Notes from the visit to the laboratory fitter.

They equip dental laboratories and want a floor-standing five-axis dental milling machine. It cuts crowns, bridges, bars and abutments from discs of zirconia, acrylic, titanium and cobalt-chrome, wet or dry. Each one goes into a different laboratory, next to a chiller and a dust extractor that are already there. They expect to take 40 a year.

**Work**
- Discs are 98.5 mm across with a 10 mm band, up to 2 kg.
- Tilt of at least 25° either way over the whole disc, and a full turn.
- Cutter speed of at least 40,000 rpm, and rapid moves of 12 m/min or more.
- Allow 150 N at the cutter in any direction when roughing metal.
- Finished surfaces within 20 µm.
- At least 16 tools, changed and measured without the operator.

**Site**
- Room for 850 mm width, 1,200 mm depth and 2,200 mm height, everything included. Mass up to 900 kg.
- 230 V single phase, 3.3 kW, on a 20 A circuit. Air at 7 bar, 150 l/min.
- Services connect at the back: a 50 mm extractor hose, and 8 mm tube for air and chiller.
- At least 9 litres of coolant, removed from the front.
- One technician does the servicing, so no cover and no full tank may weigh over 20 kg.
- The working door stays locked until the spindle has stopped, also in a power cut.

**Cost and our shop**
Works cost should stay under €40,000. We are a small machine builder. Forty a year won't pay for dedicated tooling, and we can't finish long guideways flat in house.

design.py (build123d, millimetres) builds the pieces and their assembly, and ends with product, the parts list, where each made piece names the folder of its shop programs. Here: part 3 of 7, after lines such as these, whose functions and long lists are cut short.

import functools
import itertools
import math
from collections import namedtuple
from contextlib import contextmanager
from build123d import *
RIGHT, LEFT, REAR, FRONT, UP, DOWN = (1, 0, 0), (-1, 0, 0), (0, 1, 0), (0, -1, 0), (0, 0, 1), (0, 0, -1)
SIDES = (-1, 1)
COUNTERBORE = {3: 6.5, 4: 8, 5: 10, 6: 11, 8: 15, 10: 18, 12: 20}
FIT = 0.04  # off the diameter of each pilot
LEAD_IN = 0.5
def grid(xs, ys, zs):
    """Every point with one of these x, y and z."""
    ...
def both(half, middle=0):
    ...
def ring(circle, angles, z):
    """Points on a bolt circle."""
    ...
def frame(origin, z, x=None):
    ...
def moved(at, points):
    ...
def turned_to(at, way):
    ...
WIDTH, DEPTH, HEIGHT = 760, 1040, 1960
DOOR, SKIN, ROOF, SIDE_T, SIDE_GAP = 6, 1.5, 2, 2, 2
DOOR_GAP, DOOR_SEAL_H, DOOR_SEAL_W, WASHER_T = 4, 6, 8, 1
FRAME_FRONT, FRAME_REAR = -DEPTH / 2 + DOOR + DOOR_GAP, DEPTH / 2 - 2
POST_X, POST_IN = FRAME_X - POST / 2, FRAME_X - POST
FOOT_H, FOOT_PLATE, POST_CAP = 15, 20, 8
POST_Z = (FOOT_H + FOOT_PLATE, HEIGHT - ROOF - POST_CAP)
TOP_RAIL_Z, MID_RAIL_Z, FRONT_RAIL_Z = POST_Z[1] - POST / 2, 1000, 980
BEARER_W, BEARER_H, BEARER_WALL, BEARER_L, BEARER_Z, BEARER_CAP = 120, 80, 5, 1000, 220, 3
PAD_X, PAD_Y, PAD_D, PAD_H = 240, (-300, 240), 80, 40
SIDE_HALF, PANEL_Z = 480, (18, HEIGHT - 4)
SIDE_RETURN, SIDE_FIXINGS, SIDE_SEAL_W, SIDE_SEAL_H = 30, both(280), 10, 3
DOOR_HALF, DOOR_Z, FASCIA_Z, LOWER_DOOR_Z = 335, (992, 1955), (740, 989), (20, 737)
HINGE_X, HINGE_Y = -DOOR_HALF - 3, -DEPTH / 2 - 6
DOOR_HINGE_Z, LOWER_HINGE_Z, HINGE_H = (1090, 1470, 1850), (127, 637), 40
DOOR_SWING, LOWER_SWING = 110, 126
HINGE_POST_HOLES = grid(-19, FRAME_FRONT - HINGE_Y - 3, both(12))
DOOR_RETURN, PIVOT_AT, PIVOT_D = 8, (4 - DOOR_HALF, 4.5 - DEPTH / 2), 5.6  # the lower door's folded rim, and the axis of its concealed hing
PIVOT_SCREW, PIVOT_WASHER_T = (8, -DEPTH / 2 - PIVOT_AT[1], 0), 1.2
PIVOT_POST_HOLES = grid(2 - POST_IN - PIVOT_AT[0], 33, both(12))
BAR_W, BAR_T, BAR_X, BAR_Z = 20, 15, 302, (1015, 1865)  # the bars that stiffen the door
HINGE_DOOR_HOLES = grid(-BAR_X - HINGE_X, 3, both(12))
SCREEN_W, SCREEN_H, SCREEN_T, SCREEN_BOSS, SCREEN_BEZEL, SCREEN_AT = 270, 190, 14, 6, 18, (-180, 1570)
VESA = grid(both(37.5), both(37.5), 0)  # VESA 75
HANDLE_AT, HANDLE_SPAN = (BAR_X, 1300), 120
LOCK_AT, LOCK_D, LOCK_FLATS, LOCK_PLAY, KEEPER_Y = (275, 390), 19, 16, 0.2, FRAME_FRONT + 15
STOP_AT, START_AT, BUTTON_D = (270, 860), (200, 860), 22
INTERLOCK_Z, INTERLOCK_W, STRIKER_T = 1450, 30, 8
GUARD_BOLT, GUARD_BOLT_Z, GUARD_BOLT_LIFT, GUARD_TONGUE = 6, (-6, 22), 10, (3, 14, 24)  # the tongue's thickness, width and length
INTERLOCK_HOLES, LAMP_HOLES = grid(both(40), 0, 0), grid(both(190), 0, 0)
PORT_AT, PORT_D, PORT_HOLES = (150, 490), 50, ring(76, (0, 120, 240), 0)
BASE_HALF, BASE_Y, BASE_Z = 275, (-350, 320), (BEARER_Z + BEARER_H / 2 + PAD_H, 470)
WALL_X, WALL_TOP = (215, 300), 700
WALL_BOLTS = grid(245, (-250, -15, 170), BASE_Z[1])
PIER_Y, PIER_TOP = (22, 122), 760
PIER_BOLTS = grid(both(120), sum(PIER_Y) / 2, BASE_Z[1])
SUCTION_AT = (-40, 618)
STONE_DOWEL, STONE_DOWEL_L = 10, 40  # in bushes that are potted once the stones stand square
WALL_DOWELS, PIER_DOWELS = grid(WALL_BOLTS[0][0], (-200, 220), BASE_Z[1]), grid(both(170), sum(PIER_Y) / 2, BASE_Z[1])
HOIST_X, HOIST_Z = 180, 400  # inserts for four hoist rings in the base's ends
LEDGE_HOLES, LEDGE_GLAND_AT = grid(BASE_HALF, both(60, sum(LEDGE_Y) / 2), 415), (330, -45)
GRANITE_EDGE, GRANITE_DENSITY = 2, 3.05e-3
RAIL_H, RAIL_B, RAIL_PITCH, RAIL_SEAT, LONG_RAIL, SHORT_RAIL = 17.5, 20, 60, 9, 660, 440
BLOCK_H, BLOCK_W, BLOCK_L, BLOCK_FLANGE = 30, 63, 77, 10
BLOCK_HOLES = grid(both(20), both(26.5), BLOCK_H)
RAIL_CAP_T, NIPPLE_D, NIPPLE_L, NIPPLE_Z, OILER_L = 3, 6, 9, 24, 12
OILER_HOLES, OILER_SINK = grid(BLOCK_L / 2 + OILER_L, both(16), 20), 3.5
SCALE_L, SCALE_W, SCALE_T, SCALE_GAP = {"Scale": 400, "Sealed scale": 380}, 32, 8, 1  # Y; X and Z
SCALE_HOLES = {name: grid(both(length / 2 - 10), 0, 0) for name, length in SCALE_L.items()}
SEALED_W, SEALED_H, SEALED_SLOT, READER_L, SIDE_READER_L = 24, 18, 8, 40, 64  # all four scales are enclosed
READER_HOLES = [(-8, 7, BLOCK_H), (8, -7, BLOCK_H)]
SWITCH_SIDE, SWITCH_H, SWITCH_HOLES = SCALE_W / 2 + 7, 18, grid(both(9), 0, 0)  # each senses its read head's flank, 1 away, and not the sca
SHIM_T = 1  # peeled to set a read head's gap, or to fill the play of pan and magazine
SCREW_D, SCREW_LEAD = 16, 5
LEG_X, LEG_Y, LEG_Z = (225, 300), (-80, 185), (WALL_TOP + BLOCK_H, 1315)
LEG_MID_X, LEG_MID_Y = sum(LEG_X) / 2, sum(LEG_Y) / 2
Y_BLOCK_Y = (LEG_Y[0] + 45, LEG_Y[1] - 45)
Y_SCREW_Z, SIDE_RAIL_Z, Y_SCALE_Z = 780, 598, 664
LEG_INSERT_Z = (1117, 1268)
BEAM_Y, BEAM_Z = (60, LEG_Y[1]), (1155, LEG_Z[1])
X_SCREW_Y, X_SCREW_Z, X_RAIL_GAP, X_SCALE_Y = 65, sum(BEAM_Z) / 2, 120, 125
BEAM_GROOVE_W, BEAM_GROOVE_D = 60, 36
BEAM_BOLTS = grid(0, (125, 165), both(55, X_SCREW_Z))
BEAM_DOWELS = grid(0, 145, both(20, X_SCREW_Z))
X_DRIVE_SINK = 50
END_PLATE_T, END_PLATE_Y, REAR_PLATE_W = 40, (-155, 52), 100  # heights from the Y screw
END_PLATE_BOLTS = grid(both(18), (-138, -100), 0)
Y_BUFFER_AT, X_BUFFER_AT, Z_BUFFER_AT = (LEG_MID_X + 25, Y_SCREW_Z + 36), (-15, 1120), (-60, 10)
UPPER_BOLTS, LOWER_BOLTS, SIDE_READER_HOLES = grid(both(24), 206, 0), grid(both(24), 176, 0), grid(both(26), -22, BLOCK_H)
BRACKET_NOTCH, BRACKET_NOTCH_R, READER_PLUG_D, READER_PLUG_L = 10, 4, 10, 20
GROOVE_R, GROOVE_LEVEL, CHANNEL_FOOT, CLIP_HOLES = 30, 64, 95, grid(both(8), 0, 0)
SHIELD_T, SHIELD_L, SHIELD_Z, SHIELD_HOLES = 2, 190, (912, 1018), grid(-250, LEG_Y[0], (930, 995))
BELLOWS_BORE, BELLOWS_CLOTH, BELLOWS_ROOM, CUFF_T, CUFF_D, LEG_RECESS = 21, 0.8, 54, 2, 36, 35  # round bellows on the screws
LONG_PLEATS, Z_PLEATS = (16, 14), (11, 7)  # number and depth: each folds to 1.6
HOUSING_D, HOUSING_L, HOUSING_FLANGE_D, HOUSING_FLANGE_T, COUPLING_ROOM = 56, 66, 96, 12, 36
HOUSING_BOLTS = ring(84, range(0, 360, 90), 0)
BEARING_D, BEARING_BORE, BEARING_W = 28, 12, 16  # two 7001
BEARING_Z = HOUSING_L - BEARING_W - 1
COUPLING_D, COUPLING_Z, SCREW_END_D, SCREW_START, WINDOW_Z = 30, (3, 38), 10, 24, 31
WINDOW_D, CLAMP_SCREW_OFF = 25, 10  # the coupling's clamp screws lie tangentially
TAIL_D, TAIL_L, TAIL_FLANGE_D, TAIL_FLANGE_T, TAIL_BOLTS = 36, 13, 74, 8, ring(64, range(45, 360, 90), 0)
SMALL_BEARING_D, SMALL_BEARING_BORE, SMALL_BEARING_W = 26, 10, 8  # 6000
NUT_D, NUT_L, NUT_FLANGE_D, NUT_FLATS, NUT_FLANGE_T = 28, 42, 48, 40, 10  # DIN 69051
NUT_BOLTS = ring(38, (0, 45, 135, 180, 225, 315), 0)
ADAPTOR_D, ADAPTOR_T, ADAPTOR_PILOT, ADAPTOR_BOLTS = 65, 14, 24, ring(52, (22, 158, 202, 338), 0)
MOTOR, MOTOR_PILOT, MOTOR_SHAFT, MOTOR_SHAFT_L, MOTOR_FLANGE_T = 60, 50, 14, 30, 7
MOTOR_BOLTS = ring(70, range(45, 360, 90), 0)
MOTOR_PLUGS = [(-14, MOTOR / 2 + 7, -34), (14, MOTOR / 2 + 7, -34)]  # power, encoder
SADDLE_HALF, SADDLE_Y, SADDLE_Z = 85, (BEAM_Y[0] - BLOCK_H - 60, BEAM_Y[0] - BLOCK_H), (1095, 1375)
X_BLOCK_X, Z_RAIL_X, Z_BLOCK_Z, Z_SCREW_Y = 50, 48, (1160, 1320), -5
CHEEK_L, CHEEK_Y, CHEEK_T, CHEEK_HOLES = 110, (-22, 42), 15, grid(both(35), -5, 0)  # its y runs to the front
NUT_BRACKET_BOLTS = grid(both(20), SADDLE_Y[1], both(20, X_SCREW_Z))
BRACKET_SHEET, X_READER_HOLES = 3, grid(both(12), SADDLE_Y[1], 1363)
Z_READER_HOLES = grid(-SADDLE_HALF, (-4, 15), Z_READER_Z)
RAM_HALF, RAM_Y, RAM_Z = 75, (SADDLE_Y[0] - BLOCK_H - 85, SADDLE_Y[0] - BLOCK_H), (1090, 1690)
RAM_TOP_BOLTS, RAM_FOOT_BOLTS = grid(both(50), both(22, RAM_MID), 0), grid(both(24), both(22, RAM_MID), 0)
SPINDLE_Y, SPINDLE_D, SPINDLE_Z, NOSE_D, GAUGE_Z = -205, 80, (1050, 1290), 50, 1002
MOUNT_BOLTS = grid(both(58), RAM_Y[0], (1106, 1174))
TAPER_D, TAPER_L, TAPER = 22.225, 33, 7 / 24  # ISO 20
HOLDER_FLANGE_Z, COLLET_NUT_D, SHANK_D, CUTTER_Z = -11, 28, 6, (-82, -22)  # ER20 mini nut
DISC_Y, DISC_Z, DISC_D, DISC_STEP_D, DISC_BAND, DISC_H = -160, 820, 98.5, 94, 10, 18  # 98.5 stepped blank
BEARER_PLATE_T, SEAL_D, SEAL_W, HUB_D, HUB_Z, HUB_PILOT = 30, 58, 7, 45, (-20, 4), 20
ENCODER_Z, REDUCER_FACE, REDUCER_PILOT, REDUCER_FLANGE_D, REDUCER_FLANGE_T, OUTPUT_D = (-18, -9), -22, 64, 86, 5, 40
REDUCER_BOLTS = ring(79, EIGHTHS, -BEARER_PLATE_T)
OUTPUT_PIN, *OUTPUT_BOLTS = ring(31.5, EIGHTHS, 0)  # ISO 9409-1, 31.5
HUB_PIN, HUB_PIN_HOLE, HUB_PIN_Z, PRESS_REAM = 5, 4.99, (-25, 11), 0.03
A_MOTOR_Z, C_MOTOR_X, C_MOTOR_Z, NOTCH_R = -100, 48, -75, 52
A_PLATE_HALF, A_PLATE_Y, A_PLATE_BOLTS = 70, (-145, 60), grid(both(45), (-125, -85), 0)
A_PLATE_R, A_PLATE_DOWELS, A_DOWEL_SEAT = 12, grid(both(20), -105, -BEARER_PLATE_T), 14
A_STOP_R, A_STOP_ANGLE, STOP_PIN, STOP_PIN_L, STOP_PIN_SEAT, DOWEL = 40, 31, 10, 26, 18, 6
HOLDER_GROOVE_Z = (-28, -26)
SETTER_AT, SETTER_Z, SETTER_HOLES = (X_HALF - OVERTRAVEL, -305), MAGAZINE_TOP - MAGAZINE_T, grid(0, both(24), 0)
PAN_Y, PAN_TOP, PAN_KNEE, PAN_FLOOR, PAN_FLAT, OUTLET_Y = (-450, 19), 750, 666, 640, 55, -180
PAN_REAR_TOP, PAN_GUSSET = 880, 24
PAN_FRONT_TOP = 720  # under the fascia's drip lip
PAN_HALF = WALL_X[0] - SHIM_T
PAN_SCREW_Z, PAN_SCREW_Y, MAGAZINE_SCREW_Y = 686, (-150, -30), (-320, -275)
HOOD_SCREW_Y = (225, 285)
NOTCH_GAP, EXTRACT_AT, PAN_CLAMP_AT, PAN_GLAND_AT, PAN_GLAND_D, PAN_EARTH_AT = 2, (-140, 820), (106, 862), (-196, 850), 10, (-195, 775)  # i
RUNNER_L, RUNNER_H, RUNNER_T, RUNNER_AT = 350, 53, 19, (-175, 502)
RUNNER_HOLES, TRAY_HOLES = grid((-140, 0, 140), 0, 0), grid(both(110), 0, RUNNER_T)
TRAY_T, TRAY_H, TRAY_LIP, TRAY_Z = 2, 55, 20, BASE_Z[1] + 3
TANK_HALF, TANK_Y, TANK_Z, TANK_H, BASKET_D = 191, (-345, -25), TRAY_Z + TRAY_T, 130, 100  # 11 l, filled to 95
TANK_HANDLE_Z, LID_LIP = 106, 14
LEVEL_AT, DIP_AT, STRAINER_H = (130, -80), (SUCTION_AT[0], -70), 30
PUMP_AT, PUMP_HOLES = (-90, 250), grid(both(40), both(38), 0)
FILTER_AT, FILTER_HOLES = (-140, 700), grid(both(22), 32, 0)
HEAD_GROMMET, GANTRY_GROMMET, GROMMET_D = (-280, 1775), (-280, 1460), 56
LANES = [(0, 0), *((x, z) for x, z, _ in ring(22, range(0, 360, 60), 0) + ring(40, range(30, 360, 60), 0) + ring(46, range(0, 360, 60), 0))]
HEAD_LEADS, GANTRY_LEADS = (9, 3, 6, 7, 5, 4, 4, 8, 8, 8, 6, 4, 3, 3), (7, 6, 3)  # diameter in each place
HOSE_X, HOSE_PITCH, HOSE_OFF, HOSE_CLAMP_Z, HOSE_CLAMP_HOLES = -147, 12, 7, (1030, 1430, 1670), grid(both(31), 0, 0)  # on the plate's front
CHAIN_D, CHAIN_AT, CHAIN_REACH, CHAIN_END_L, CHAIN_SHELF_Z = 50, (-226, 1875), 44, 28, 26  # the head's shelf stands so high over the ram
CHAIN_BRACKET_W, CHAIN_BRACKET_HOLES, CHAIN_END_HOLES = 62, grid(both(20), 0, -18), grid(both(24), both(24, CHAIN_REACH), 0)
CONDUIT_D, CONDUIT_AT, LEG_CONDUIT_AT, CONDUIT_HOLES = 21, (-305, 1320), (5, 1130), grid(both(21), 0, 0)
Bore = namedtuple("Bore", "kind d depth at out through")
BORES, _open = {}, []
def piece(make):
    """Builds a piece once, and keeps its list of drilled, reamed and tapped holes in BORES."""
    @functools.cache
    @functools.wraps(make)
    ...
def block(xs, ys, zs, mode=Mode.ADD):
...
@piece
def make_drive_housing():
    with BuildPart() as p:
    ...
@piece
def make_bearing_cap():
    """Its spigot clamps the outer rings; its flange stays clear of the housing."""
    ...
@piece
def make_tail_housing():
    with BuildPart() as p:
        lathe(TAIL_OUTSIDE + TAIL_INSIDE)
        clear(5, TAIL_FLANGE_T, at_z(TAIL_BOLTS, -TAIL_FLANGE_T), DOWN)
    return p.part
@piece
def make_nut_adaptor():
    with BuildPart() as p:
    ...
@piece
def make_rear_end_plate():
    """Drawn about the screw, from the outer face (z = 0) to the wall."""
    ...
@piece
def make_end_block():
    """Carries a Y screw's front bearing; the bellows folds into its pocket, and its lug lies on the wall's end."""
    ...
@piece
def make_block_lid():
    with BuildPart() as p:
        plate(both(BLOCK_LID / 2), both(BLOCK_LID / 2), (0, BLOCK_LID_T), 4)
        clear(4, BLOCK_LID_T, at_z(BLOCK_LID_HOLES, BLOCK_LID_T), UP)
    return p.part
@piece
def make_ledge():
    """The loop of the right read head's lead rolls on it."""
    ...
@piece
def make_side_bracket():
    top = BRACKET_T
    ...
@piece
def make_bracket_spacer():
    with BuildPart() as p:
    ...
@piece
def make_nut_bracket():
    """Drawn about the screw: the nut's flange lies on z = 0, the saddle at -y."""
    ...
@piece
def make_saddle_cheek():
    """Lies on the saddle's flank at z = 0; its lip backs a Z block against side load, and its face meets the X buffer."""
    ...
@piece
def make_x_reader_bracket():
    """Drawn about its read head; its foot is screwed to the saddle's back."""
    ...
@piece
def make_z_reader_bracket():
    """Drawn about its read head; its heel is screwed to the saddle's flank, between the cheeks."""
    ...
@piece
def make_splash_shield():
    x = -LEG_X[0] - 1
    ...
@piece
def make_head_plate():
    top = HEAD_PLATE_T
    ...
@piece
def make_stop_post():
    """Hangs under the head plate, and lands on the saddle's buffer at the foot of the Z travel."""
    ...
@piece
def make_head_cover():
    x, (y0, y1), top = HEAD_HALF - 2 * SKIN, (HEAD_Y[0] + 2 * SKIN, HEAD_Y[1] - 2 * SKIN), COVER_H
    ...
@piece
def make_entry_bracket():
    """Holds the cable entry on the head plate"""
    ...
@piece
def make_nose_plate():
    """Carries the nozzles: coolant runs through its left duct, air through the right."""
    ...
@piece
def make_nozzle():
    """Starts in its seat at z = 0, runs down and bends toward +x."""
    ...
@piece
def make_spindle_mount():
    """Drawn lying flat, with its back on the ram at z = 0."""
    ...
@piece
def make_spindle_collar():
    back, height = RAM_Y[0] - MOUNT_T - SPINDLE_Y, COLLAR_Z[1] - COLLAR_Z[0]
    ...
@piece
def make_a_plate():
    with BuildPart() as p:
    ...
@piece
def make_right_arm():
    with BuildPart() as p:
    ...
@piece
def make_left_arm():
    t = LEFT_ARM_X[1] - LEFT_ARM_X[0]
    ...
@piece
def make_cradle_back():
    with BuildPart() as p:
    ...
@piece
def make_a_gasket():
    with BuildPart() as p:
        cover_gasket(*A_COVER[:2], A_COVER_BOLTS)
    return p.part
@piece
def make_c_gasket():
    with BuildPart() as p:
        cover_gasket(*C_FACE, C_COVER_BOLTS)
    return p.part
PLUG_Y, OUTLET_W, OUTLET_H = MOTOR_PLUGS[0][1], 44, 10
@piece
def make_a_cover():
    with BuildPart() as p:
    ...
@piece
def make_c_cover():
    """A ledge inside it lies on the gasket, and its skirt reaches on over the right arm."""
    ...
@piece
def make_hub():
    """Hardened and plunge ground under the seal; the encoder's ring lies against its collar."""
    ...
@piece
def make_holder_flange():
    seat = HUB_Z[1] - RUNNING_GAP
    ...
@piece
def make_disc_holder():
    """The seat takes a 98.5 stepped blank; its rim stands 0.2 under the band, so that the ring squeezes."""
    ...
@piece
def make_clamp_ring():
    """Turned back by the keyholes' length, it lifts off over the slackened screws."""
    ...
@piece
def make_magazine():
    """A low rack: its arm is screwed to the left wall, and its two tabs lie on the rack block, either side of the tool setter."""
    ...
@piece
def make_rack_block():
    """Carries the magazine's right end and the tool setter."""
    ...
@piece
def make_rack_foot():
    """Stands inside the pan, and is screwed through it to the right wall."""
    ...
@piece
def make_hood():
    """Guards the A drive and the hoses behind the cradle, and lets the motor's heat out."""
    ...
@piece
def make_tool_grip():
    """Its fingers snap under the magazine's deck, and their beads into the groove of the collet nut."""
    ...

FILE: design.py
def pan_section(top):
    x = PAN_HALF
    return [(-x, top), (-x, PAN_KNEE), (-PAN_FLAT, PAN_FLOOR), (PAN_FLAT, PAN_FLOOR), (x, PAN_KNEE), (x, top)]


@piece
def make_pan():
    with BuildPart() as p:
        extrude(folded(pan_section(PAN_REAR_TOP), SKIN, Plane.XZ.offset(-PAN_Y[0])), PAN_Y[1] - PAN_Y[0], dir=REAR)
        low_rim = rounded((PAN_Y[0] - 20, PAN_Y[1] - PAN_GUSSET), (PAN_TOP, PAN_REAR_TOP + 20), 6, Plane.YZ)  # leaves a gusset for the tall rear wall
        extrude(low_rim, PAN_HALF, both=True, mode=Mode.SUBTRACT)
        sieve = [(0, 0, 0)] + [h for k in (1, 2, 3) for h in ring(24 * k, range(0, 360, 60 // k), 0)]
        recess(8, SKIN, around((0, OUTLET_Y), at_z(sieve, PAN_FLOOR)), DOWN)
        for s in SIDES:
            clear(5, SKIN, grid(s * PAN_HALF, PAN_SCREW_Y + MAGAZINE_SCREW_Y, PAN_SCREW_Z), (s, 0, 0))
    return p.part


@piece
def make_pan_front():
    with BuildPart() as p:
        extrude(outline(pan_section(PAN_FRONT_TOP), r=2 * SKIN), SKIN, dir=UP)
    return p.part


def round_a_plate(gap, zs, mode=Mode.ADD):
    """The outline of the A plate's foot and flanks, so far out, and on past the pan's rim."""
    plate(both(A_PLATE_HALF + gap), (DISC_Z + A_PLATE_Y[0] - gap, PAN_REAR_TOP + 40), zs, A_PLATE_R + gap, mode)


@piece
def make_pan_rear():
    with BuildPart() as p:
        extrude(outline(pan_section(PAN_REAR_TOP), r=2 * SKIN), SKIN, dir=UP)
        round_a_plate(NOTCH_GAP, (0, SKIN), Mode.SUBTRACT)
        recess(PORT_D - 4, SKIN, [(*EXTRACT_AT, SKIN)], UP)
        clear(4, SKIN, [(x, z, SKIN) for x, _, z in moved(behind_pan(EXTRACT_AT), PORT_HOLES)], UP)
        plate(both(OUTLET_W / 2, PAN_CLAMP_AT[0]), both(OUTLET_H / 2, PAN_CLAMP_AT[1]), (0, SKIN), 4, Mode.SUBTRACT)
        recess(PAN_GLAND_D + 0.3, SKIN, [(*PAN_GLAND_AT, SKIN)], UP)
        clear(5, SKIN, [(*PAN_EARTH_AT, SKIN)], UP)
    return p.part


@piece
def make_pan_seal():
    """Closes the pan's rear wall round the A plate; drawn unsqueezed."""
    with BuildPart() as p:
        round_a_plate(NOTCH_GAP + 0.3, (-1, SKIN))
        round_a_plate(NOTCH_GAP + 5, (SKIN, SKIN + 3))
        round_a_plate(-0.7, (-1, SKIN + 3), Mode.SUBTRACT)
        block(both(PAN_HALF), (DISC_Z + A_PLATE_Y[1] - A_PLATE_R, PAN_REAR_TOP + 40), (-1, SKIN + 3), Mode.SUBTRACT)
    return p.part


@piece
def make_tank_tray():
    """Rides on the runners; the tank lifts out of it."""
    x, (y0, y1) = WALL_X[0] - RUNNER_T - 2 * TRAY_T, (TANK_Y[0] - SKIN, TANK_Y[1] + SKIN)
    with BuildPart() as p:
        block(both(x), (y0, y1), (TRAY_Z, TANK_Z))
        for s in SIDES:
            flange((s * x, y0, TRAY_Z), (s * x, y1, TRAY_Z), (s, 0, 0), UP, TRAY_H, TRAY_T)
            flange((-x, (y0, y1)[s > 0], TRAY_Z), (x, (y0, y1)[s > 0], TRAY_Z), (0, s, 0), UP, TRAY_LIP, TRAY_T)
            clear(4, TRAY_T, moved(runner_at(s), TRAY_HOLES), (s, 0, 0))
    return p.part


@piece
def make_tank():
    with BuildPart() as p:
        path = [(-TANK_HALF, TANK_H), (-TANK_HALF, 0), (TANK_HALF, 0), (TANK_HALF, TANK_H)]
        extrude(folded(path, SKIN, Plane.XZ.offset(-TANK_Y[0])), TANK_Y[1] - TANK_Y[0], dir=REAR)
    return p.part


@piece
def make_tank_end():
    with BuildPart() as p:
        plate(both(TANK_HALF), (0, TANK_H), (0, SKIN), 2 * SKIN)
        clear(5, SKIN, grid(both(HANDLE_SPAN / 2), TANK_HANDLE_Z, SKIN), UP)
    return p.part


@piece
def make_tank_lid():
    x, (y0, y1) = TANK_HALF + 0.5, (TANK_Y[0] - SKIN - 0.5, TANK_Y[1] + SKIN + 0.5)
    with BuildPart() as p:
        block(both(x), (y0, y1), (0, SKIN))
        for s in SIDES:
            flange((s * x, y0, SKIN), (s * x, y1, SKIN), (s, 0, 0), DOWN, LID_LIP + SKIN, SKIN)
            flange((-x, (y0, y1)[s > 0], SKIN), (x, (y0, y1)[s > 0], SKIN), (0, s, 0), DOWN, LID_LIP + SKIN, SKIN)
        recess(BASKET_D + 1, SKIN, [(0, OUTLET_Y, SKIN)], UP)
        recess(10.3, SKIN, [(*LEVEL_AT, SKIN)], UP)
        recess(16, SKIN, [(*DIP_AT, SKIN)], UP)
    return p.part


def stone(xs, ys, zs):
    block(xs, ys, zs)
    chamfer(BuildPart._get_context().edges(), GRANITE_EDGE)


def inserts(m, at, points, out=UP, depth=None):
    """Inserts under a unit that stands at that place."""
    tap(m, depth or 2.6 * m, moved(at, points), turned_to(at, out))


def bushes(points, out):
    recess(STONE_DOWEL, STONE_DOWEL_L / 2 + 1, points, out)


def mirrored(side, points):
    return [(side * x, y, z) for x, y, z in points]


@piece
def make_granite_base():
    with BuildPart() as p:
        stone(both(BASE_HALF), BASE_Y, BASE_Z)
        clear(12, BASE_Z[1] - BASE_Z[0], at_z(WALL_BOLTS + mirrored(-1, WALL_BOLTS) + PIER_BOLTS, BASE_Z[0]), DOWN, 14)
        recess(21, 8, grid(both(PAD_X), PAD_Y, BASE_Z[0]), DOWN)
        inserts(5, PUMP_PLACE, PUMP_HOLES)
        tap(6, 15, LEDGE_HOLES, RIGHT)
        bushes(WALL_DOWELS + mirrored(-1, WALL_DOWELS) + PIER_DOWELS, UP)
        for y, out in zip(BASE_Y, (FRONT, REAR)):
            tap(16, 35, grid(both(HOIST_X), y, HOIST_Z), out)
    return p.part

@piece
def make_granite_wall(side):
    (x0, x1), z0 = WALL_X, BASE_Z[1]
    with BuildPart() as p:
        section = [(x0, z0), (BASE_HALF, z0), (x1, z0 + x1 - BASE_HALF), (x1, WALL_TOP), (x0, WALL_TOP)]
        extrude(outline([(side * x, z) for x, z in section], Plane.XZ.offset(-BASE_Y[0])), BASE_Y[1] - BASE_Y[0], dir=REAR)
        tap(12, 28, mirrored(side, WALL_BOLTS), DOWN)
        bushes(mirrored(side, WALL_DOWELS), DOWN)
        inserts(4, runner_at(side), RUNNER_HOLES)
        inserts(5, y_rail_at(side), rail_holes(LONG_RAIL))
        inserts(5, on_wall(side, SIDE_RAIL_Z), rail_holes(SHORT_RAIL))
        inserts(4, on_wall(side, Y_SCALE_Z), SCALE_HOLES["Scale"])
        for at in y_switches(side):
            inserts(3, at, SWITCH_HOLES, depth=9)
        for at in (y_drive_at(side), y_tail_at(side)):
            inserts(8, at, at_z(END_PLATE_BOLTS, END_PLATE_T), DOWN)
        tap(5, 14, grid(side * x0, PAN_SCREW_Y + MAGAZINE_SCREW_Y + HOOD_SCREW_Y, PAN_SCREW_Z), (-side, 0, 0))
    return p.part


@piece
def make_granite_pier():
    with BuildPart() as p:
        stone(both(WALL_X[0] - 0.5), PIER_Y, (BASE_Z[1], PIER_TOP))
        tap(12, 28, PIER_BOLTS, DOWN)
        bushes(PIER_DOWELS, DOWN)
        recess(DOWEL, 31 - A_DOWEL_SEAT, moved(A_AT, A_PLATE_DOWELS), FRONT)
        inserts(8, A_AT, at_z(A_PLATE_BOLTS, -BEARER_PLATE_T), depth=22)
        inserts(5, on_pier(FILTER_AT), FILTER_HOLES)
        recess(30, PIER_Y[1] - PIER_Y[0], [(SUCTION_AT[0], PIER_Y[1], SUCTION_AT[1])], REAR)
    return p.part


@piece
def make_granite_leg(side):
    (x0, x1), out, inward = LEG_X, (side, 0, 0), (-side, 0, 0)
    with BuildPart() as p:
        stone((side * x0, side * x1), LEG_Y, LEG_Z)
        recess(ADAPTOR_PILOT, LEG_Y[1] - LEG_Y[0], [(side * LEG_MID_X, LEG_Y[0], Y_SCREW_Z)], FRONT)
        recess(HOUSING_D + 2, LEG_RECESS, [(side * LEG_MID_X, LEG_Y[1], Y_SCREW_Z)], REAR)
        inserts(5, on_leg_end(side, 0), ADAPTOR_BOLTS, depth=14)
        for end in (0, 1):
            inserts(6, y_buffer_at(side, end), [(0, 0, 0)], depth=14)
        for y in Y_BLOCK_Y:
            inserts(5, y_rail_at(side, y), BLOCK_HOLES, DOWN)
        inserts(8, y_bracket_at(side), at_z(UPPER_BOLTS, -BLOCK_H))
        inserts(5, y_bracket_at(side), at_z(LOWER_BOLTS, -BLOCK_H))
        clear(10, x1 - x0, [(side * x1, y, z) for _, y, z in BEAM_BOLTS], out, 11)
        bushes([(side * x0, y, z) for _, y, z in BEAM_DOWELS], inward)
        tap(6, 14, [(side * x0, *X_BUFFER_AT)], inward)
        tap(12, 25, grid(side * LEG_MID_X, LEG_Y[0], LEG_INSERT_Z), FRONT)  # for the eyes that lift the gantry alone, and for its shipping straps
        if side < 0:
            recess(HOUSING_FLANGE_D + 4, X_DRIVE_SINK, [(-x1, X_SCREW_Y, X_SCREW_Z)], out)
            recess(HOUSING_D, x1 - x0, [(-x1, X_SCREW_Y, X_SCREW_Z)], out)
            inserts(4, LEG_CLAMP_AT, CONDUIT_HOLES)
            inserts(6, X_DRIVE_AT, HOUSING_BOLTS, DOWN)
            tap(5, 13, SHIELD_HOLES, FRONT)
        else:
            recess(TAIL_D, x1 - x0, [(x1, X_SCREW_Y, X_SCREW_Z)], out)
            inserts(5, X_TAIL_AT, TAIL_BOLTS, DOWN, 14)
    return p.part


@piece
def make_granite_beam():
    with BuildPart() as p:
        stone(both(LEG_X[0]), BEAM_Y, BEAM_Z)
        block(both(LEG_X[0]), (BEAM_Y[0], BEAM_Y[0] + BEAM_GROOVE_D), both(BEAM_GROOVE_W / 2, X_SCREW_Z), Mode.SUBTRACT)
        for s in SIDES:
            inserts(5, x_rail_at(s), rail_holes(SHORT_RAIL))
            tap(10, 30, [(s * LEG_X[0], y, z) for _, y, z in BEAM_BOLTS], (s, 0, 0))
            bushes([(s * LEG_X[0], y, z) for _, y, z in BEAM_DOWELS], (s, 0, 0))
        inserts(4, X_SCALE_AT, SCALE_HOLES["Sealed scale"])
        for at in X_SWITCHES:
            inserts(3, at, SWITCH_HOLES, depth=9)
    return p.part


@piece
def make_granite_saddle():
    with BuildPart() as p:
        stone(both(SADDLE_HALF), SADDLE_Y, SADDLE_Z)
        recess(ADAPTOR_PILOT, 190, [(0, Z_SCREW_Y, SADDLE_Z[1])], UP)
        inserts(5, Z_NUT_AT, ADAPTOR_BOLTS, depth=14)
        clear(6, SADDLE_Y[1] - SADDLE_Y[0], [(x, SADDLE_Y[0], z) for x, _, z in NUT_BRACKET_BOLTS], FRONT, 6.5)
        for s in SIDES:
            for x in both(X_BLOCK_X):
                inserts(5, x_rail_at(s, x), BLOCK_HOLES, DOWN)
            for z in Z_BLOCK_Z:
                inserts(5, z_rail_at(s, z), BLOCK_HOLES, DOWN)
                inserts(6, cheek_at(s, z), CHEEK_HOLES, depth=14)
        tap(5, 12, X_READER_HOLES, REAR)
        tap(5, 12, Z_READER_HOLES, LEFT)
        tap(6, 14, [(*Z_BUFFER_AT, SADDLE_Z[1])], UP)
    return p.part


@piece
def make_granite_ram():
    with BuildPart() as p:
        stone(both(RAM_HALF), RAM_Y, RAM_Z)
        for s in SIDES:
            inserts(5, z_rail_at(s), rail_holes(SHORT_RAIL))
        inserts(4, Z_SCALE_AT, SCALE_HOLES["Sealed scale"])
        for at in Z_SWITCHES:
            inserts(3, at, SWITCH_HOLES, depth=9)
        tap(8, 21, at_z(RAM_TOP_BOLTS, RAM_Z[1]), UP)
        tap(8, 21, at_z(RAM_FOOT_BOLTS, RAM_Z[0]), DOWN)
        tap(6, 13, MOUNT_BOLTS, FRONT)
    return p.part


# ---- Guides, screws and motors
def rail_section(play):
    b, h = RAIL_B / 2 + play, RAIL_H + play
    half = [(b, 0), (b, 6), (b - 2, 8), (b - 2, 11), (b, 13), (b, h - 1.5), (b - 1.5, h)]
    return outline(half + [(-y, z) for y, z in half[::-1]], Plane.YZ)


@piece
def make_rail(length):
    with BuildPart() as p:
        extrude(rail_section(0), length / 2, both=True)
        clear(5, RAIL_H, at_z(rail_holes(length), RAIL_H), UP, RAIL_H - RAIL_SEAT)
    return p.part


@piece
def make_guide_block(tapped, nipple=True):
    with BuildPart() as p:
        block(both(BLOCK_L / 2), both(21.5), (4.6, BLOCK_H - 1))
        block(both(26), both(BLOCK_W / 2), (BLOCK_H - BLOCK_FLANGE, BLOCK_H))
        extrude(rail_section(0.03), BLOCK_L / 2, both=True, mode=Mode.SUBTRACT)
        if nipple:
            end = -1 if tapped else 1
            boss(NIPPLE_D, NIPPLE_L, [(end * BLOCK_L / 2, 0, NIPPLE_Z)], (end, 0, 0))  # for grease
        else:
            for end in SIDES:
                tap(3, 10, [(end * BLOCK_L / 2, y, z) for _, y, z in OILER_HOLES], (end, 0, 0))  # for an oiler
        if tapped:
            tap(6, BLOCK_FLANGE, BLOCK_HOLES, UP, True)
        else:
            clear(5, BLOCK_FLANGE, BLOCK_HOLES, UP)
    return p.part


@piece
def make_block_oiler():
    """The oil reservoir and wiper on an X block's outer end."""
    with BuildPart() as p:
        extrude(rounded(both(21.5), (4.6, BLOCK_H - 1), 2, Plane.YZ.offset(BLOCK_L / 2)), OILER_L, dir=RIGHT)
        extrude(rail_section(0.03), BLOCK_L, both=True, mode=Mode.SUBTRACT)
        clear(3, OILER_L, OILER_HOLES, RIGHT, OILER_SINK)
    return p.part


@piece
def make_sealed_scale(kind):
    """The glass lies inside; two lips close the slot round the read head's blade."""
    with BuildPart() as p:
        block(both(SCALE_L[kind] / 2), both(SEALED_W / 2), (0, SEALED_H))
        block(both(SCALE_L[kind] / 2 - 25), both(1.5), (SEALED_H - SEALED_SLOT, SEALED_H), Mode.SUBTRACT)
        clear(4, SEALED_H, at_z(SCALE_HOLES[kind], SEALED_H), UP, SEALED_H - SCALE_T + 4.5)
    return p.part


def over_scale(half, blade):
    """A read head straddles its scale, and its blade runs in the slot."""
    block(both(half), both(SEALED_W / 2 + SCALE_GAP), (0, SEALED_H + SCALE_GAP), Mode.SUBTRACT)
    block(both(blade / 2), both(1), (SEALED_H - SEALED_SLOT + SCALE_GAP, SEALED_H + SCALE_GAP))


@piece
def make_read_head():
    with BuildPart() as p:
        plate(both(READER_L / 2), both(SCALE_W / 2), (SCALE_T + SCALE_GAP, BLOCK_H), 3)
        over_scale(READER_L / 2, 30)
        tap(3, 7, READER_HOLES, UP)
    return p.part


@piece
def make_rail_cap():
    with BuildPart() as p:
        lathe([(0, -RAIL_CAP_T), (COUNTERBORE[5] - 1, -RAIL_CAP_T), (COUNTERBORE[5], LEAD_IN - RAIL_CAP_T), (COUNTERBORE[5], -0.1), (0, -0.1)])
    return p.part


@piece
def make_side_read_head():
    with BuildPart() as p:
        plate(both(SIDE_READER_L / 2), (-30, SCALE_W / 2), (SCALE_T + SCALE_GAP, BLOCK_H), 3)
        over_scale(SIDE_READER_L / 2, 20)
        tap(5, 12, SIDE_READER_HOLES, UP)
        boss(READER_PLUG_D, READER_PLUG_L, [(-SIDE_READER_L / 2, SIDE_READER_HOLES[0][1], BLOCK_H - 10)], LEFT)
    return p.part


@piece
def make_limit_switch():
    with BuildPart() as p:
        plate(both(15), both(6), (0, SWITCH_H), 2)
        clear(3, SWITCH_H, at_z(SWITCH_HOLES, SWITCH_H), UP, 8)
    return p.part


@piece
def make_ball_screw(length, tail):
    """Its ball track isn't drawn"""
    end = [(SMALL_BEARING_BORE, length), (SMALL_BEARING_BORE, length + 9.5), (SMALL_BEARING_BORE - 1, length + 10), (0, length + 10)] if tail else [(0, length)]
    shoulder = BEARING_Z + BEARING_W
    with BuildPart() as p:
        lathe([(0, SCREW_START), (SCREW_END_D - 1, SCREW_START), (SCREW_END_D, SCREW_START + LEAD_IN), (SCREW_END_D, BEARING_Z - 10), (BEARING_BORE, BEARING_Z - 10),
               (BEARING_BORE, shoulder), (SCREW_D, shoulder), (SCREW_D, length - 1), (SCREW_D - 2, length), *end])
        male(BEARING_BORE, 11, (0, 0, BEARING_Z + 1), DOWN, True)
    return p.part


@piece
def make_ball_nut():
    with BuildPart() as p:
        boss(NUT_FLANGE_D, NUT_FLANGE_T, [(0, 0, 0)], UP)
        block(both(NUT_FLANGE_D), both(NUT_FLATS / 2), (0, NUT_L), Mode.INTERSECT)
        boss(NUT_D - FIT, NUT_L, [(0, 0, 0)], UP)
        recess(SCREW_D + 0.06, NUT_L, [(0, 0, 0)], DOWN)
        clear(5, NUT_FLANGE_T, NUT_BOLTS, DOWN)
    return p.part


@piece
def make_lock_nut():
    with BuildPart() as p:
        hexagon(19, 0, 7)
        boss(17, 8, [(0, 0, 0)], UP)
        drill(BEARING_BORE, 8, [(0, 0, 8)], UP, kind="fine tap")
    return p.part


@piece
def make_ring(outer, inner, width):
    with BuildPart() as p:
        lathe(sleeve(outer, inner, 0, width))
    return p.part


@piece
def make_coupling():
    z0, z1 = COUPLING_Z
    with BuildPart() as p:
        lathe([(MOTOR_SHAFT, z0), (COUPLING_D, z0), (COUPLING_D, z0 + 13), (24, z0 + 13), (24, z1 - 13), (COUPLING_D, z1 - 13), (COUPLING_D, z1),
               (SCREW_END_D, z1), (SCREW_END_D, z0 + 18), (MOTOR_SHAFT, z0 + 18)])
        recess(7, 10, [(-COUPLING_D / 2, CLAMP_SCREW_OFF, z) for z in (z0 + 6, WINDOW_Z)], LEFT)  # sockets of the clamp screws
    return p.part


@piece
def make_servo(length):
    with BuildPart() as p:
        plate(both(MOTOR / 2), both(MOTOR / 2), (-length, 0), 3)
        for x, y, _ in MOTOR_BOLTS:
            plate(both(10, 1.2 * x), both(10, 1.2 * y), (-length, -MOTOR_FLANGE_T), 4, Mode.SUBTRACT)
        for x, y, z in MOTOR_PLUGS:
            block(both(6, x), (MOTOR / 2, y + 6), (z, z + 22))
        boss(MOTOR_PILOT - FIT, 3, [(0, 0, 0)], UP)
        lathe([(0, 3), (15.1, 3), (15.1, -11.95), (30.6, -11.95), (30.6, -48.05), (0, -48.05)], Mode.SUBTRACT)
        clear(4, MOTOR_FLANGE_T, MOTOR_BOLTS, UP)
    return p.part


@piece
def make_servo_rotor():
    with BuildPart() as p:
        lathe([(0, -48), (30, -48), (30, -12), (15, -12), (15, 3), (MOTOR_SHAFT, 3), (MOTOR_SHAFT, MOTOR_SHAFT_L - LEAD_IN), (MOTOR_SHAFT - 1, MOTOR_SHAFT_L), (0, MOTOR_SHAFT_L)])
    return p.part


def male(m, length, at, way, fine=False):
    """Notes a bought part's outside thread."""
    _open[-1].append(Bore("fine stud" if fine else "stud", m, length, at, tuple(-v for v in way), False))


def stud(m, length, at=(0, 0, 0), way=DOWN):
    boss(m, length, [at], way)
    male(m, length, at, way)


@piece
def make_buffer(height):
    with BuildPart() as p:
        lathe([(0, 0), (20, 0), (20, height - 2), (16, height), (0, height)])
        stud(6, 10)
    return p.part


@piece
def make_bellows(length, pleats, cuffs, neck=0):
    """Covers a screw between two cuffs of these diameters; a plain neck keeps its first pleat off the nut's screws."""
    (count, depth), start = pleats, CUFF_T + neck
    step = (length - CUFF_T - start) / (2 * count)
    inside = [(BELLOWS_BORE, CUFF_T)] * bool(neck) + [(BELLOWS_BORE + 2 * depth * (k % 2), start + k * step) for k in range(2 * count + 1)]
    outside = [(d + 2 * BELLOWS_CLOTH, z) for d, z in inside[::-1]]
    with BuildPart() as p:
        lathe([(BELLOWS_BORE, 0), *inside, (BELLOWS_BORE, length), (cuffs[1], length), (cuffs[1], length - CUFF_T), *outside, (cuffs[0], CUFF_T), (cuffs[0], 0)])
    return p.part


def make_front_bellows():
    return make_bellows(FRONT_BELLOWS_L, LONG_PLEATS, (NUT_D, CUFF_D))


def make_rear_bellows():
    return make_bellows(REAR_BELLOWS_L, LONG_PLEATS, (CUFF_D, CUFF_D))


def make_left_bellows():
    return make_bellows(LEFT_BELLOWS_X[0] - LEFT_BELLOWS_X[1], LONG_PLEATS, (CUFF_D, CUFF_D))


def make_right_bellows():
    return make_bellows(RIGHT_BELLOWS_X[1] - RIGHT_BELLOWS_X[0], LONG_PLEATS, (NUT_D, TAIL_D + 10), 4)


def make_z_bellows():
    return make_bellows(Z_BELLOWS_Z[1] - Z_BELLOWS_Z[0], Z_PLEATS, (NUT_D, NUT_D))


# ---- Spindle and tools, drawn from the taper's gauge line
TAPER_TOP = TAPER_D - TAPER * TAPER_L
PORT_SOCKET = 8  # leads and hoses plug in so deep
SPINDLE_PORTS = dict(zip(("seal valve", "sensors", "power", "water in", "water out", "release valve"), ring(44, range(30, 360, 60), SPINDLE_Z[1] - GAUGE_Z + PORT_SOCKET)))


@piece
def make_spindle():
    z0, z1 = (z - GAUGE_Z for z in SPINDLE_Z)
    with BuildPart() as p:
        lathe([(36.1, z0), (SPINDLE_D - 3, z0), (SPINDLE_D, z0 + 1.5), (SPINDLE_D, z1 - 3), (SPINDLE_D - 6, z1), (0, z1), (0, 200.05), (40.6, 200.05), (40.6, 79.95), (36.1, 79.95)])
        boss(11, PORT_SOCKET, SPINDLE_PORTS.values(), DOWN)
        recess(9, PORT_SOCKET, SPINDLE_PORTS.values(), UP)
    return p.part


@piece
def make_spindle_shaft():
    z0 = SPINDLE_Z[0] - GAUGE_Z - 0.5
    with BuildPart() as p:
        lathe([(TAPER_D, 0), (NOSE_D - 12, 0), (NOSE_D, 10), (NOSE_D, z0), (36, z0), (36, 80), (40, 80), (40, 200), (0, 200), (0, 46), (TAPER_TOP, 46), (TAPER_TOP, TAPER_L)])
    return p.part


@piece
def make_tool_holder():
    f, (low, high) = HOLDER_FLANGE_Z, HOLDER_GROOVE_Z
    with BuildPart() as p:
        lathe([(0, 45), (7, 45), (8.5, 43), (8.5, 40), (6, 39), (6, TAPER_L), (TAPER_TOP, TAPER_L), (TAPER_D, 0), (TAPER_D, -1), (33, -1), (33, -4), (29, -6), (33, -8), (33, f),
               (COLLET_NUT_D, f), (COLLET_NUT_D, high), (25, high), (25, low), (COLLET_NUT_D, low), (COLLET_NUT_D, -44), (22, -47), (SHANK_D, -47), (SHANK_D, CUTTER_Z[1]), (0, CUTTER_Z[1])])
    return p.part


@piece
def make_cutter():
    tip, top = CUTTER_Z
    with BuildPart() as p:
        lathe([(0, tip + 1), (2, tip + 1), (2, tip + 16), (SHANK_D, tip + 23), (SHANK_D, top), (0, top)])
        with Locations((0, 0, tip + 1)):
            Sphere(1)
    return p.part


@piece
def make_blank():
    with BuildPart() as p:
        Cylinder(DISC_STEP_D / 2, DISC_H)
        Cylinder(DISC_D / 2, DISC_BAND)
    return p.part


@piece
def make_tool_setter():
    with BuildPart() as p:
        plate(both(16), both(30), (0, 5), 6)
        lathe([(0, 5), (32, 5), (32, 32), (24, 36), (16, 36), (16, 42), (0, 42)])
        clear(4, 5, at_z(SETTER_HOLES, 5), UP)
    return p.part


@piece
def make_push_fitting():
    with BuildPart() as p:
        hexagon(10, 0, 8)
        boss(10, 18, [(0, 0, 0)], UP)
        stud(5, 4)
        recess(2.5, 22, [(0, 0, 18)], UP)
    return p.part


# ---- Reducers
def reducer_front():
    t = BEARER_PLATE_T
    lathe([(0, REDUCER_FACE), (REDUCER_PILOT - FIT, REDUCER_FACE), (REDUCER_PILOT - FIT, -t), (REDUCER_FLANGE_D, -t), (REDUCER_FLANGE_D, -t - REDUCER_FLANGE_T),
           (MOTOR - 1, -t - REDUCER_FLANGE_T), (MOTOR - 1, -70), (0, -70)])
    clear(4, REDUCER_FLANGE_T, REDUCER_BOLTS, UP)


def motor_seat(at):
    """Pilot, tapped holes and the room for the input shaft, under a motor at that place."""
    out = turned_to(at, DOWN)
    recess(MOTOR_PILOT, 3.5, moved(at, [(0, 0, 0)]), out)
    recess(24.1, 35.5, moved(at, [(0, 0, 0)]), out)
    tap(4, 11, moved(at, MOTOR_BOLTS), out)


A_MOTOR_AT = Pos(0, 0, A_MOTOR_Z)
C_MOTOR_AT = frame((C_MOTOR_X, 0, C_MOTOR_Z), LEFT, DOWN)


def output_shaft(play, z):
    return [(0, HUB_Z[0]), (OUTPUT_D + play, HUB_Z[0]), (OUTPUT_D + play, -44 - play / 2), (26 + play, -44 - play / 2), (26 + play, z - play / 2), (0, z - play / 2)]


A_OUTPUT_END, C_OUTPUT_END = A_MOTOR_Z + 34.95, C_MOTOR_Z - 15


@piece
def make_a_reducer():
    with BuildPart() as p:
        reducer_front()
        plate(both(MOTOR / 2), both(MOTOR / 2), (A_MOTOR_Z, -70), 3)
        lathe(output_shaft(0.1, A_OUTPUT_END), Mode.SUBTRACT)
        motor_seat(A_MOTOR_AT)
    return p.part


@piece
def make_c_reducer():
    with BuildPart() as p:
        reducer_front()
        plate((-MOTOR / 2, C_MOTOR_X), both(MOTOR / 2), both(MOTOR / 2, C_MOTOR_Z), 3)
        lathe(output_shaft(0.1, C_OUTPUT_END), Mode.SUBTRACT)
        motor_seat(C_MOTOR_AT)
    return p.part


@piece
def make_reducer_output(end):
    with BuildPart() as p:
        lathe(output_shaft(0, end))
        recess(HUB_PILOT, 4, [(0, 0, HUB_Z[0])], UP)
        tap(5, 13, at_z(OUTPUT_BOLTS, HUB_Z[0]), UP)
        recess(HUB_PIN, 6, at_z([OUTPUT_PIN], HUB_Z[0]), UP)
    return p.part


@piece
def make_reducer_input():
    with BuildPart() as p:
        lathe([(MOTOR_SHAFT, 6), (24, 6), (24, 34.9), (0, 34.9), (0, 31), (MOTOR_SHAFT, 31)])
    return p.part


@piece
def make_lip_seal():
    """Drawn free: its jacket is 0.3 over the bore and its lips 1 under the hub, with grease between them."""
    with BuildPart() as p:
        lathe([(SEAL_D + 0.3, 0), (SEAL_D + 0.3, SEAL_W), (SEAL_D - 3, SEAL_W), (SEAL_D - 3, 2), (HUB_D + 4, 2), (HUB_D + 3, 6), (HUB_D - 1, 5), (HUB_D + 1.5, 2.5), (HUB_D - 1, 1.5), (HUB_D + 2, 0)])
    return p.part

# ---- Cabinet fittings
@piece
def make_foot():
    with BuildPart() as p:
        lathe([(0, 0), (50, 0), (50, 4), (30, 7), (0, 7)])
        hexagon(24, 7, FOOT_H)
        stud(16, 40, (0, 0, FOOT_H), UP)
    return p.part


@piece
def make_pad():
    with BuildPart() as p:
        lathe([(0, 0), (PAD_D, 0), (PAD_D, 24), (PAD_D - 20, PAD_H), (20, PAD_H), (20, PAD_H + 5), (17, PAD_H + 7), (0, PAD_H + 7)])
        boss(12, 8, [(0, 0, 0)], DOWN)
    return p.part


@piece
def make_hinge_leaf():
    face = FRAME_FRONT - HINGE_Y
    with BuildPart() as p:
        block((-30, 0), (face - 3, face), both(HINGE_H / 2))
        for z in ((-HINGE_H / 2, -10), (10, HINGE_H / 2)):
            block((-5.5, 0), (0, face), z)
            boss(11, 10, [(0, 0, z[0])], UP)
        boss(5, HINGE_H, [(0, 0, -HINGE_H / 2)], UP)
        stop = [q[:2] for q in moved(Rot(0, 0, -DOOR_SWING), [(8, 3, 0), (14, 3, 0)])]
        extrude(outline([*stop, (-8, -12), (-10.5, face - 1), (-6.5, face - 1), (-6.5, -5)]), HINGE_H / 2, both=True)
        clear(4, 3, HINGE_POST_HOLES, FRONT)
    return p.part


@piece
def make_hinge_flap():
    with BuildPart() as p:
        block((7, HINGE_DOOR_HOLES[0][0] + 7), (3, 6), both(HINGE_H / 2))
        block((0, 8), (3, 5.4), both(9.9))
        boss(11, 19.8, [(0, 0, -9.9)], UP)
        recess(5.1, HINGE_H, [(0, 0, HINGE_H / 2)], UP)
        clear(4, 3, HINGE_DOOR_HOLES, FRONT)
    return p.part


@piece
def make_pivot_leaf():
    """The fixed half of a concealed hinge, drawn about its pin; it wraps round the post's corner."""
    face, (x, y, _) = FRAME_FRONT - PIVOT_AT[1], PIVOT_POST_HOLES[0]
    with BuildPart() as p:
        block((-4, x), (face - 2, face), both(HINGE_H / 2))
        block((x - 2, x), (face - 2, y + 8), both(HINGE_H / 2))
        for z in ((-HINGE_H / 2, -10), (10, HINGE_H / 2)):
            block((-1, PIVOT_D / 2), (0, face), z)
            boss(PIVOT_D, 10, [(0, 0, z[0])], UP)
        boss(3, HINGE_H, [(0, 0, -HINGE_H / 2)], UP)
        clear(4, 2, PIVOT_POST_HOLES, RIGHT)
    return p.part


@piece
def make_pivot_flap():
    """One screw holds it to the door, whose edge meets the leaf when it is wide open."""
    x, back = PIVOT_SCREW[0], PIVOT_SCREW[1] + SKIN
    with BuildPart() as p:
        block((1.5, x + 6), (back, -back), both(9.9))
        boss(PIVOT_D, 19.8, [(0, 0, -9.9)], UP)
        recess(3.1, HINGE_H, [(0, 0, HINGE_H / 2)], UP)
        tap(5, -2 * back, [(x, back, 0)], FRONT, True)
    return p.part


@piece
def make_handle():
    with BuildPart() as p:
        extrude(outline([(6, 0), (6, 20), (-22, 20), (-22, 16), (-6, 16), (-6, 0)], Plane.XZ, 1.5), HANDLE_SPAN / 2 + 15, both=True)
        tap(5, 12, HANDLE_HOLES, DOWN)
    return p.part


SEAL_X = both(DOOR_SEAL_W / 2, DOOR_HALF - 2 - DOOR_SEAL_W / 2)


@piece
def make_door_seal():
    """A soft hollow profile, drawn solid and unsqueezed"""
    z = DOOR_Z[0] + 1, TOP_RAIL_Z
    with BuildPart() as p:
        plate(both(SEAL_X[1]), z, (0, DOOR_SEAL_H), 2)
        plate(both(SEAL_X[0]), (z[0] + DOOR_SEAL_W, z[1] - DOOR_SEAL_W), (0, DOOR_SEAL_H), 1, Mode.SUBTRACT)
    return p.part


@piece
def make_seal_strip():
    with BuildPart() as p:
        block(both(SIDE_SEAL_W / 2), (POST_Z[0] + 5, LOWER_DOOR_Z[1] - 5), (0, SIDE_SEAL_H))
    return p.part


@piece
def make_side_seal():
    """Runs along both posts, the sill and the top rail; drawn unsqueezed."""
    half, (low, high) = SIDE_HALF - 4, (BEARER_Z, TOP_RAIL_Z)
    with BuildPart() as p:
        plate(both(half), (low - SIDE_SEAL_W, high + SIDE_SEAL_W), (0, SIDE_SEAL_H), 2)
        plate(both(half - SIDE_SEAL_W), (low, high), (0, SIDE_SEAL_H), 1, Mode.SUBTRACT)
    return p.part


@piece
def make_screen():
    top = SCREEN_BOSS + SCREEN_T
    with BuildPart() as p:
        plate(both(50), both(50), (0, SCREEN_BOSS), 6)
        plate(both(SCREEN_W / 2), both(SCREEN_H / 2), (SCREEN_BOSS, top), 6)
        block(both(SCREEN_W / 2 - SCREEN_BEZEL), both(SCREEN_H / 2 - SCREEN_BEZEL), (top - 2, top), Mode.SUBTRACT)
        tap(4, 9, VESA, DOWN)
    return p.part


@piece
def make_display():
    top = SCREEN_BOSS + SCREEN_T
    with BuildPart() as p:
        block(both(SCREEN_W / 2 - SCREEN_BEZEL - 1.5), both(SCREEN_H / 2 - SCREEN_BEZEL - 1.5), (top - 2, top - 0.3))
    return p.part


def panel_barrel(d, length):
    """The threaded barrel of a part that stands on a panel's face at z = 0."""
    boss(d, length, [(0, 0, 0)], DOWN)
    male(d, length, (0, 0, 0), DOWN, True)


@piece
def make_panel_nut(d):
    with BuildPart() as p:
        hexagon(d + 5, 0, 4)
        drill(d, 4, [(0, 0, 4)], UP, kind="fine tap")
    return p.part


CAM_Z = -(KEEPER_Y + 2 + DEPTH / 2)


@piece
def make_lock():
    with BuildPart() as p:
        lathe([(0, 0), (28, 0), (26, 4), (0, 4)])
        extrude(double_d(0), -CAM_Z - 0.1, dir=DOWN)
        male(LOCK_D, -CAM_Z - 0.1, (0, 0, 0), DOWN, True)
        recess(11.1, 40, [(0, 0, 4)], UP)
    return p.part


@piece
def make_lock_cam():
    with BuildPart() as p:
        boss(11, 4 - CAM_Z, [(0, 0, 4)], DOWN)
        tip, face, toe, back = POST_IN - LOCK_AT[0] - 7, CAM_Z, CAM_Z - 3, CAM_Z - 4  # ramps on both flanks and the tip draw the door onto its seals
        extrude(outline([(-3, face), (3, face), (11, toe), (11, back), (-11, back), (-11, toe)], Plane.YZ.offset(-9)), tip + 9, dir=RIGHT)
        extrude(outline([(tip - 8, face), (tip, toe), (tip, face)], Plane.XZ), 11, both=True, mode=Mode.SUBTRACT)
        block(both(1), both(4), (1, 4), Mode.SUBTRACT)
    return p.part


@piece
def make_button(head, height):
    with BuildPart() as p:
        lathe([(0, 0), (29, 0), (29, 5), (22, 5), (22, height - 9), (head, height - 9), (head, height - 3), (head - 8, height), (0, height)])
        panel_barrel(BUTTON_D, 14)
        plate(both(7), both(7), (-38, -14), 2)
    return p.part


CONTACT_BLOCK, SWITCH_BODY = (30, 40, 36), (45, 50, 52)


@piece
def make_main_switch():
    """Goes through the panel from behind, and takes its nut outside."""
    w, h, d = SWITCH_BODY
    with BuildPart() as p:
        plate(both(w / 2), both(h / 2), (-SKIN - d, -SKIN), 2)
        boss(BUTTON_D, 7 + SKIN, [(0, 0, -SKIN)], UP)
        male(BUTTON_D, 7 + SKIN, (0, 0, -SKIN), UP, True)
        plate(both(3), both(3), (7, 18), 1)
    return p.part


@piece
def make_switch_handle():
    with BuildPart() as p:
        plate(both(32), both(32), (0, 5), 5)
        boss(46, 12, [(0, 0, 0)], UP)
        plate(both(6), both(26), (12, 24), 3)
        recess(33, 8, [(0, 0, 0)], DOWN)
        plate(both(3), both(3), (7, 18), 1, Mode.SUBTRACT)
    return p.part


@piece
def make_contact_block():
    """Clips onto the stem of a 22 mm operator."""
    w, h, d = CONTACT_BLOCK
    with BuildPart() as p:
        plate(both(w / 2), both(h / 2), (-14 - d, -14), 2)
        plate(both(7), both(7), (-38, -14), 2, Mode.SUBTRACT)
    return p.part


@piece
def make_gland(d, bore):
    with BuildPart() as p:
        hexagon(d + 4, 0, 5)
        lathe([(0, 5), (d + 2, 5), (d + 2, 18), (d - 4, 24), (0, 24)])
        panel_barrel(d, 16)
        recess(bore, 40, [(0, 0, 24)], UP)
    return p.part


@piece
def make_level_switch():
    with BuildPart() as p:
        hexagon(17, 0, 6)
        panel_barrel(10, 12)
        boss(9, 95, [(0, 0, 0)], DOWN)
    return p.part


GUARD_AXIS = POST_IN - BAR_X


@piece
def make_interlock():
    t, w, length = GUARD_TONGUE
    with BuildPart() as p:
        block(both(50), both(INTERLOCK_W / 2), (0, 30))
        block(both(t / 2 + 1), (-INTERLOCK_W / 2, length + 2 - INTERLOCK_W / 2), both(w / 2 + 3, GUARD_AXIS), Mode.SUBTRACT)
        boss(GUARD_BOLT + 0.1, GUARD_BOLT_Z[1] - GUARD_BOLT_Z[0] + GUARD_BOLT_LIFT, [(GUARD_BOLT_Z[0], 0, GUARD_AXIS)], RIGHT, Mode.SUBTRACT)
        clear(4, 30, at_z(INTERLOCK_HOLES, 30), UP, 20)
    return p.part


@piece
def make_guard_bolt():
    """Its spring drops it through the striker's tongue; the solenoid lifts it."""
    with BuildPart() as p:
        boss(GUARD_BOLT, GUARD_BOLT_Z[1] - GUARD_BOLT_Z[0], [(GUARD_BOLT_Z[0], 0, GUARD_AXIS)], RIGHT)
    return p.part


@piece
def make_striker():
    t, w, length = GUARD_TONGUE
    with BuildPart() as p:
        plate(both(30), both(BAR_W / 2), (0, STRIKER_T), 3)
        extrude(rounded(both(w / 2), (0, STRIKER_T + length), 4, Plane.YZ), t / 2, both=True)
        recess(GUARD_BOLT + 1, t, [(t / 2, 0, STRIKER_T + INTERLOCK_W / 2)], RIGHT)
        clear(4, STRIKER_T, at_z(STRIKER_HOLES, STRIKER_T), UP, 4.5)
    return p.part


@piece
def make_lamp():
    with BuildPart() as p:
        block(both(200), both(11), (0, 3))
        extrude(rounded(both(11), (0, 18), 5, Plane.YZ), 180, both=True)
        clear(4, 3, at_z(LAMP_HOLES, 3), UP)
    return p.part


@piece
def make_cable_entry(sheet, leads):
    """Snaps into the sheet; each lead is gripped and sealed in a hole of its own."""
    d = GROMMET_D
    with BuildPart() as p:
        lathe([(0, -3), (d + 6, -3), (d + 6, 0), (d + 0.4, 0), (d + 0.4, sheet), (d + 6, sheet), (d + 6, sheet + 3), (0, sheet + 3)])
        for (x, y), lead in zip(LANES, leads):
            if lead:
                recess(lead, sheet + 6, [(x, y, -3)], DOWN)
    return p.part


@piece
def make_cable_clip():
    with BuildPart() as p:
        plate(both(12), both(4), (0, 3), 2)
        clear(3, 3, at_z(CLIP_HOLES, 3), UP)
    return p.part


@piece
def make_shim():
    with BuildPart() as p:
        plate(both(READER_L / 2), both(SCALE_W / 2), (BLOCK_H, BLOCK_H + SHIM_T), 3)
        clear(3, SHIM_T, READER_HOLES, DOWN)
    return p.part


@piece
def make_slotted_shim(t):
    with BuildPart() as p:
        plate(both(10), both(10), (0, t), 2)
        plate(both(3), (-20, 3), (0, t), 2.5, Mode.SUBTRACT)
    return p.part


@piece
def make_chain_end():
    with BuildPart() as p:
        plate(both(30), both(30, CHAIN_REACH), (0, 4), 5)
        boss(CHAIN_D, CHAIN_END_L, [(0, CHAIN_REACH, 0)], DOWN)
        recess(CHAIN_D - 5, CHAIN_END_L + 4, [(0, CHAIN_REACH, 4)], UP)
        clear(4, 4, at_z(CHAIN_END_HOLES, 4), UP)
    return p.part


CONDUIT_OFF, HOSE_LANES = CONDUIT_D / 2 + 3, {lane: (k - 1.5) * HOSE_PITCH for k, lane in enumerate((10, 7, 8, 9))}


@piece
def make_conduit_clamp():
    with BuildPart() as p:
        block(both(27), both(7), (0, 4))
        extrude(rounded(both(CONDUIT_OFF), (0, 2 * CONDUIT_OFF), 8, Plane.XZ), 7, both=True)
        recess(CONDUIT_D, 14, [(0, 7, CONDUIT_OFF)], REAR)
        clear(4, 4, at_z(CONDUIT_HOLES, 4), UP)
    return p.part


@piece
def make_hose_clamp():
    with BuildPart() as p:
        block(both(37), both(7), (0, 4))
        block(both(2 * HOSE_PITCH + 1), both(7), (0, 2 * HOSE_OFF))
        for lane, x in HOSE_LANES.items():
            recess(HEAD_LEADS[lane], 14, [(x, 7, HOSE_OFF)], REAR)
        clear(4, 4, at_z(HOSE_CLAMP_HOLES, 4), UP)
    return p.part


@piece
def make_port_plug():
    """Shuts the extraction port for wet milling, and is pulled by its tab for dry; drawn unsqueezed."""
    d = PORT_D - 4
    with BuildPart() as p:
        lathe([(0, -SKIN - 3), (d + 8, -SKIN - 3), (d + 8, -SKIN), (d + 0.6, -SKIN), (d + 0.6, 8), (d - 2, 12), (0, 12)])
        plate(both(12), both(2), (-SKIN - 17, -SKIN - 3), 1.5)
    return p.part


def runner_channel(web, inward):
    """An outer or inner member, with its web at that z and its two stop tabs."""
    h, half = RUNNER_H / 2, RUNNER_L / 2
    block(both(half), both(h), (web, web + 9.4 * inward))
    block(both(half), both(h - 2), (web + 2 * inward, web + 7.9 * inward), Mode.SUBTRACT)
    block(both(half), both(h - 5.5), (web + 2 * inward, web + 9.4 * inward), Mode.SUBTRACT)
    for x in (-half, 10):
        block((inward * x, inward * (x + 5)), (10, 18), (web, web + 4.3 * inward))


@piece
def make_runner_outer():
    with BuildPart() as p:
        runner_channel(0, 1)
        clear(4, 2, RUNNER_HOLES, DOWN)
    return p.part


@piece
def make_runner_middle():
    """Its ball cages aren't drawn"""
    h, half = RUNNER_H / 2, RUNNER_L / 2
    with BuildPart() as p:
        block(both(half), both(h - 5.6), (4.5, RUNNER_T - 4.5))
        for web, inward in ((0, 1), (RUNNER_T, -1)):
            block(both(half), both(h - 2.1), (web + 4.5 * inward, web + 7.8 * inward))
            block((inward * (5 - half), inward * (10 - half)), (10, 18), (web + 2.2 * inward, web + 4.5 * inward))
        recess(9, RUNNER_T, RUNNER_HOLES, DOWN)
    return p.part


@piece
def make_runner_inner():
    with BuildPart() as p:
        runner_channel(RUNNER_T, -1)
        boss(8, 4.2, TRAY_HOLES, DOWN)
        tap(4, 4.2, TRAY_HOLES, UP, True)
        recess(9, RUNNER_T, RUNNER_HOLES, DOWN)
    return p.part
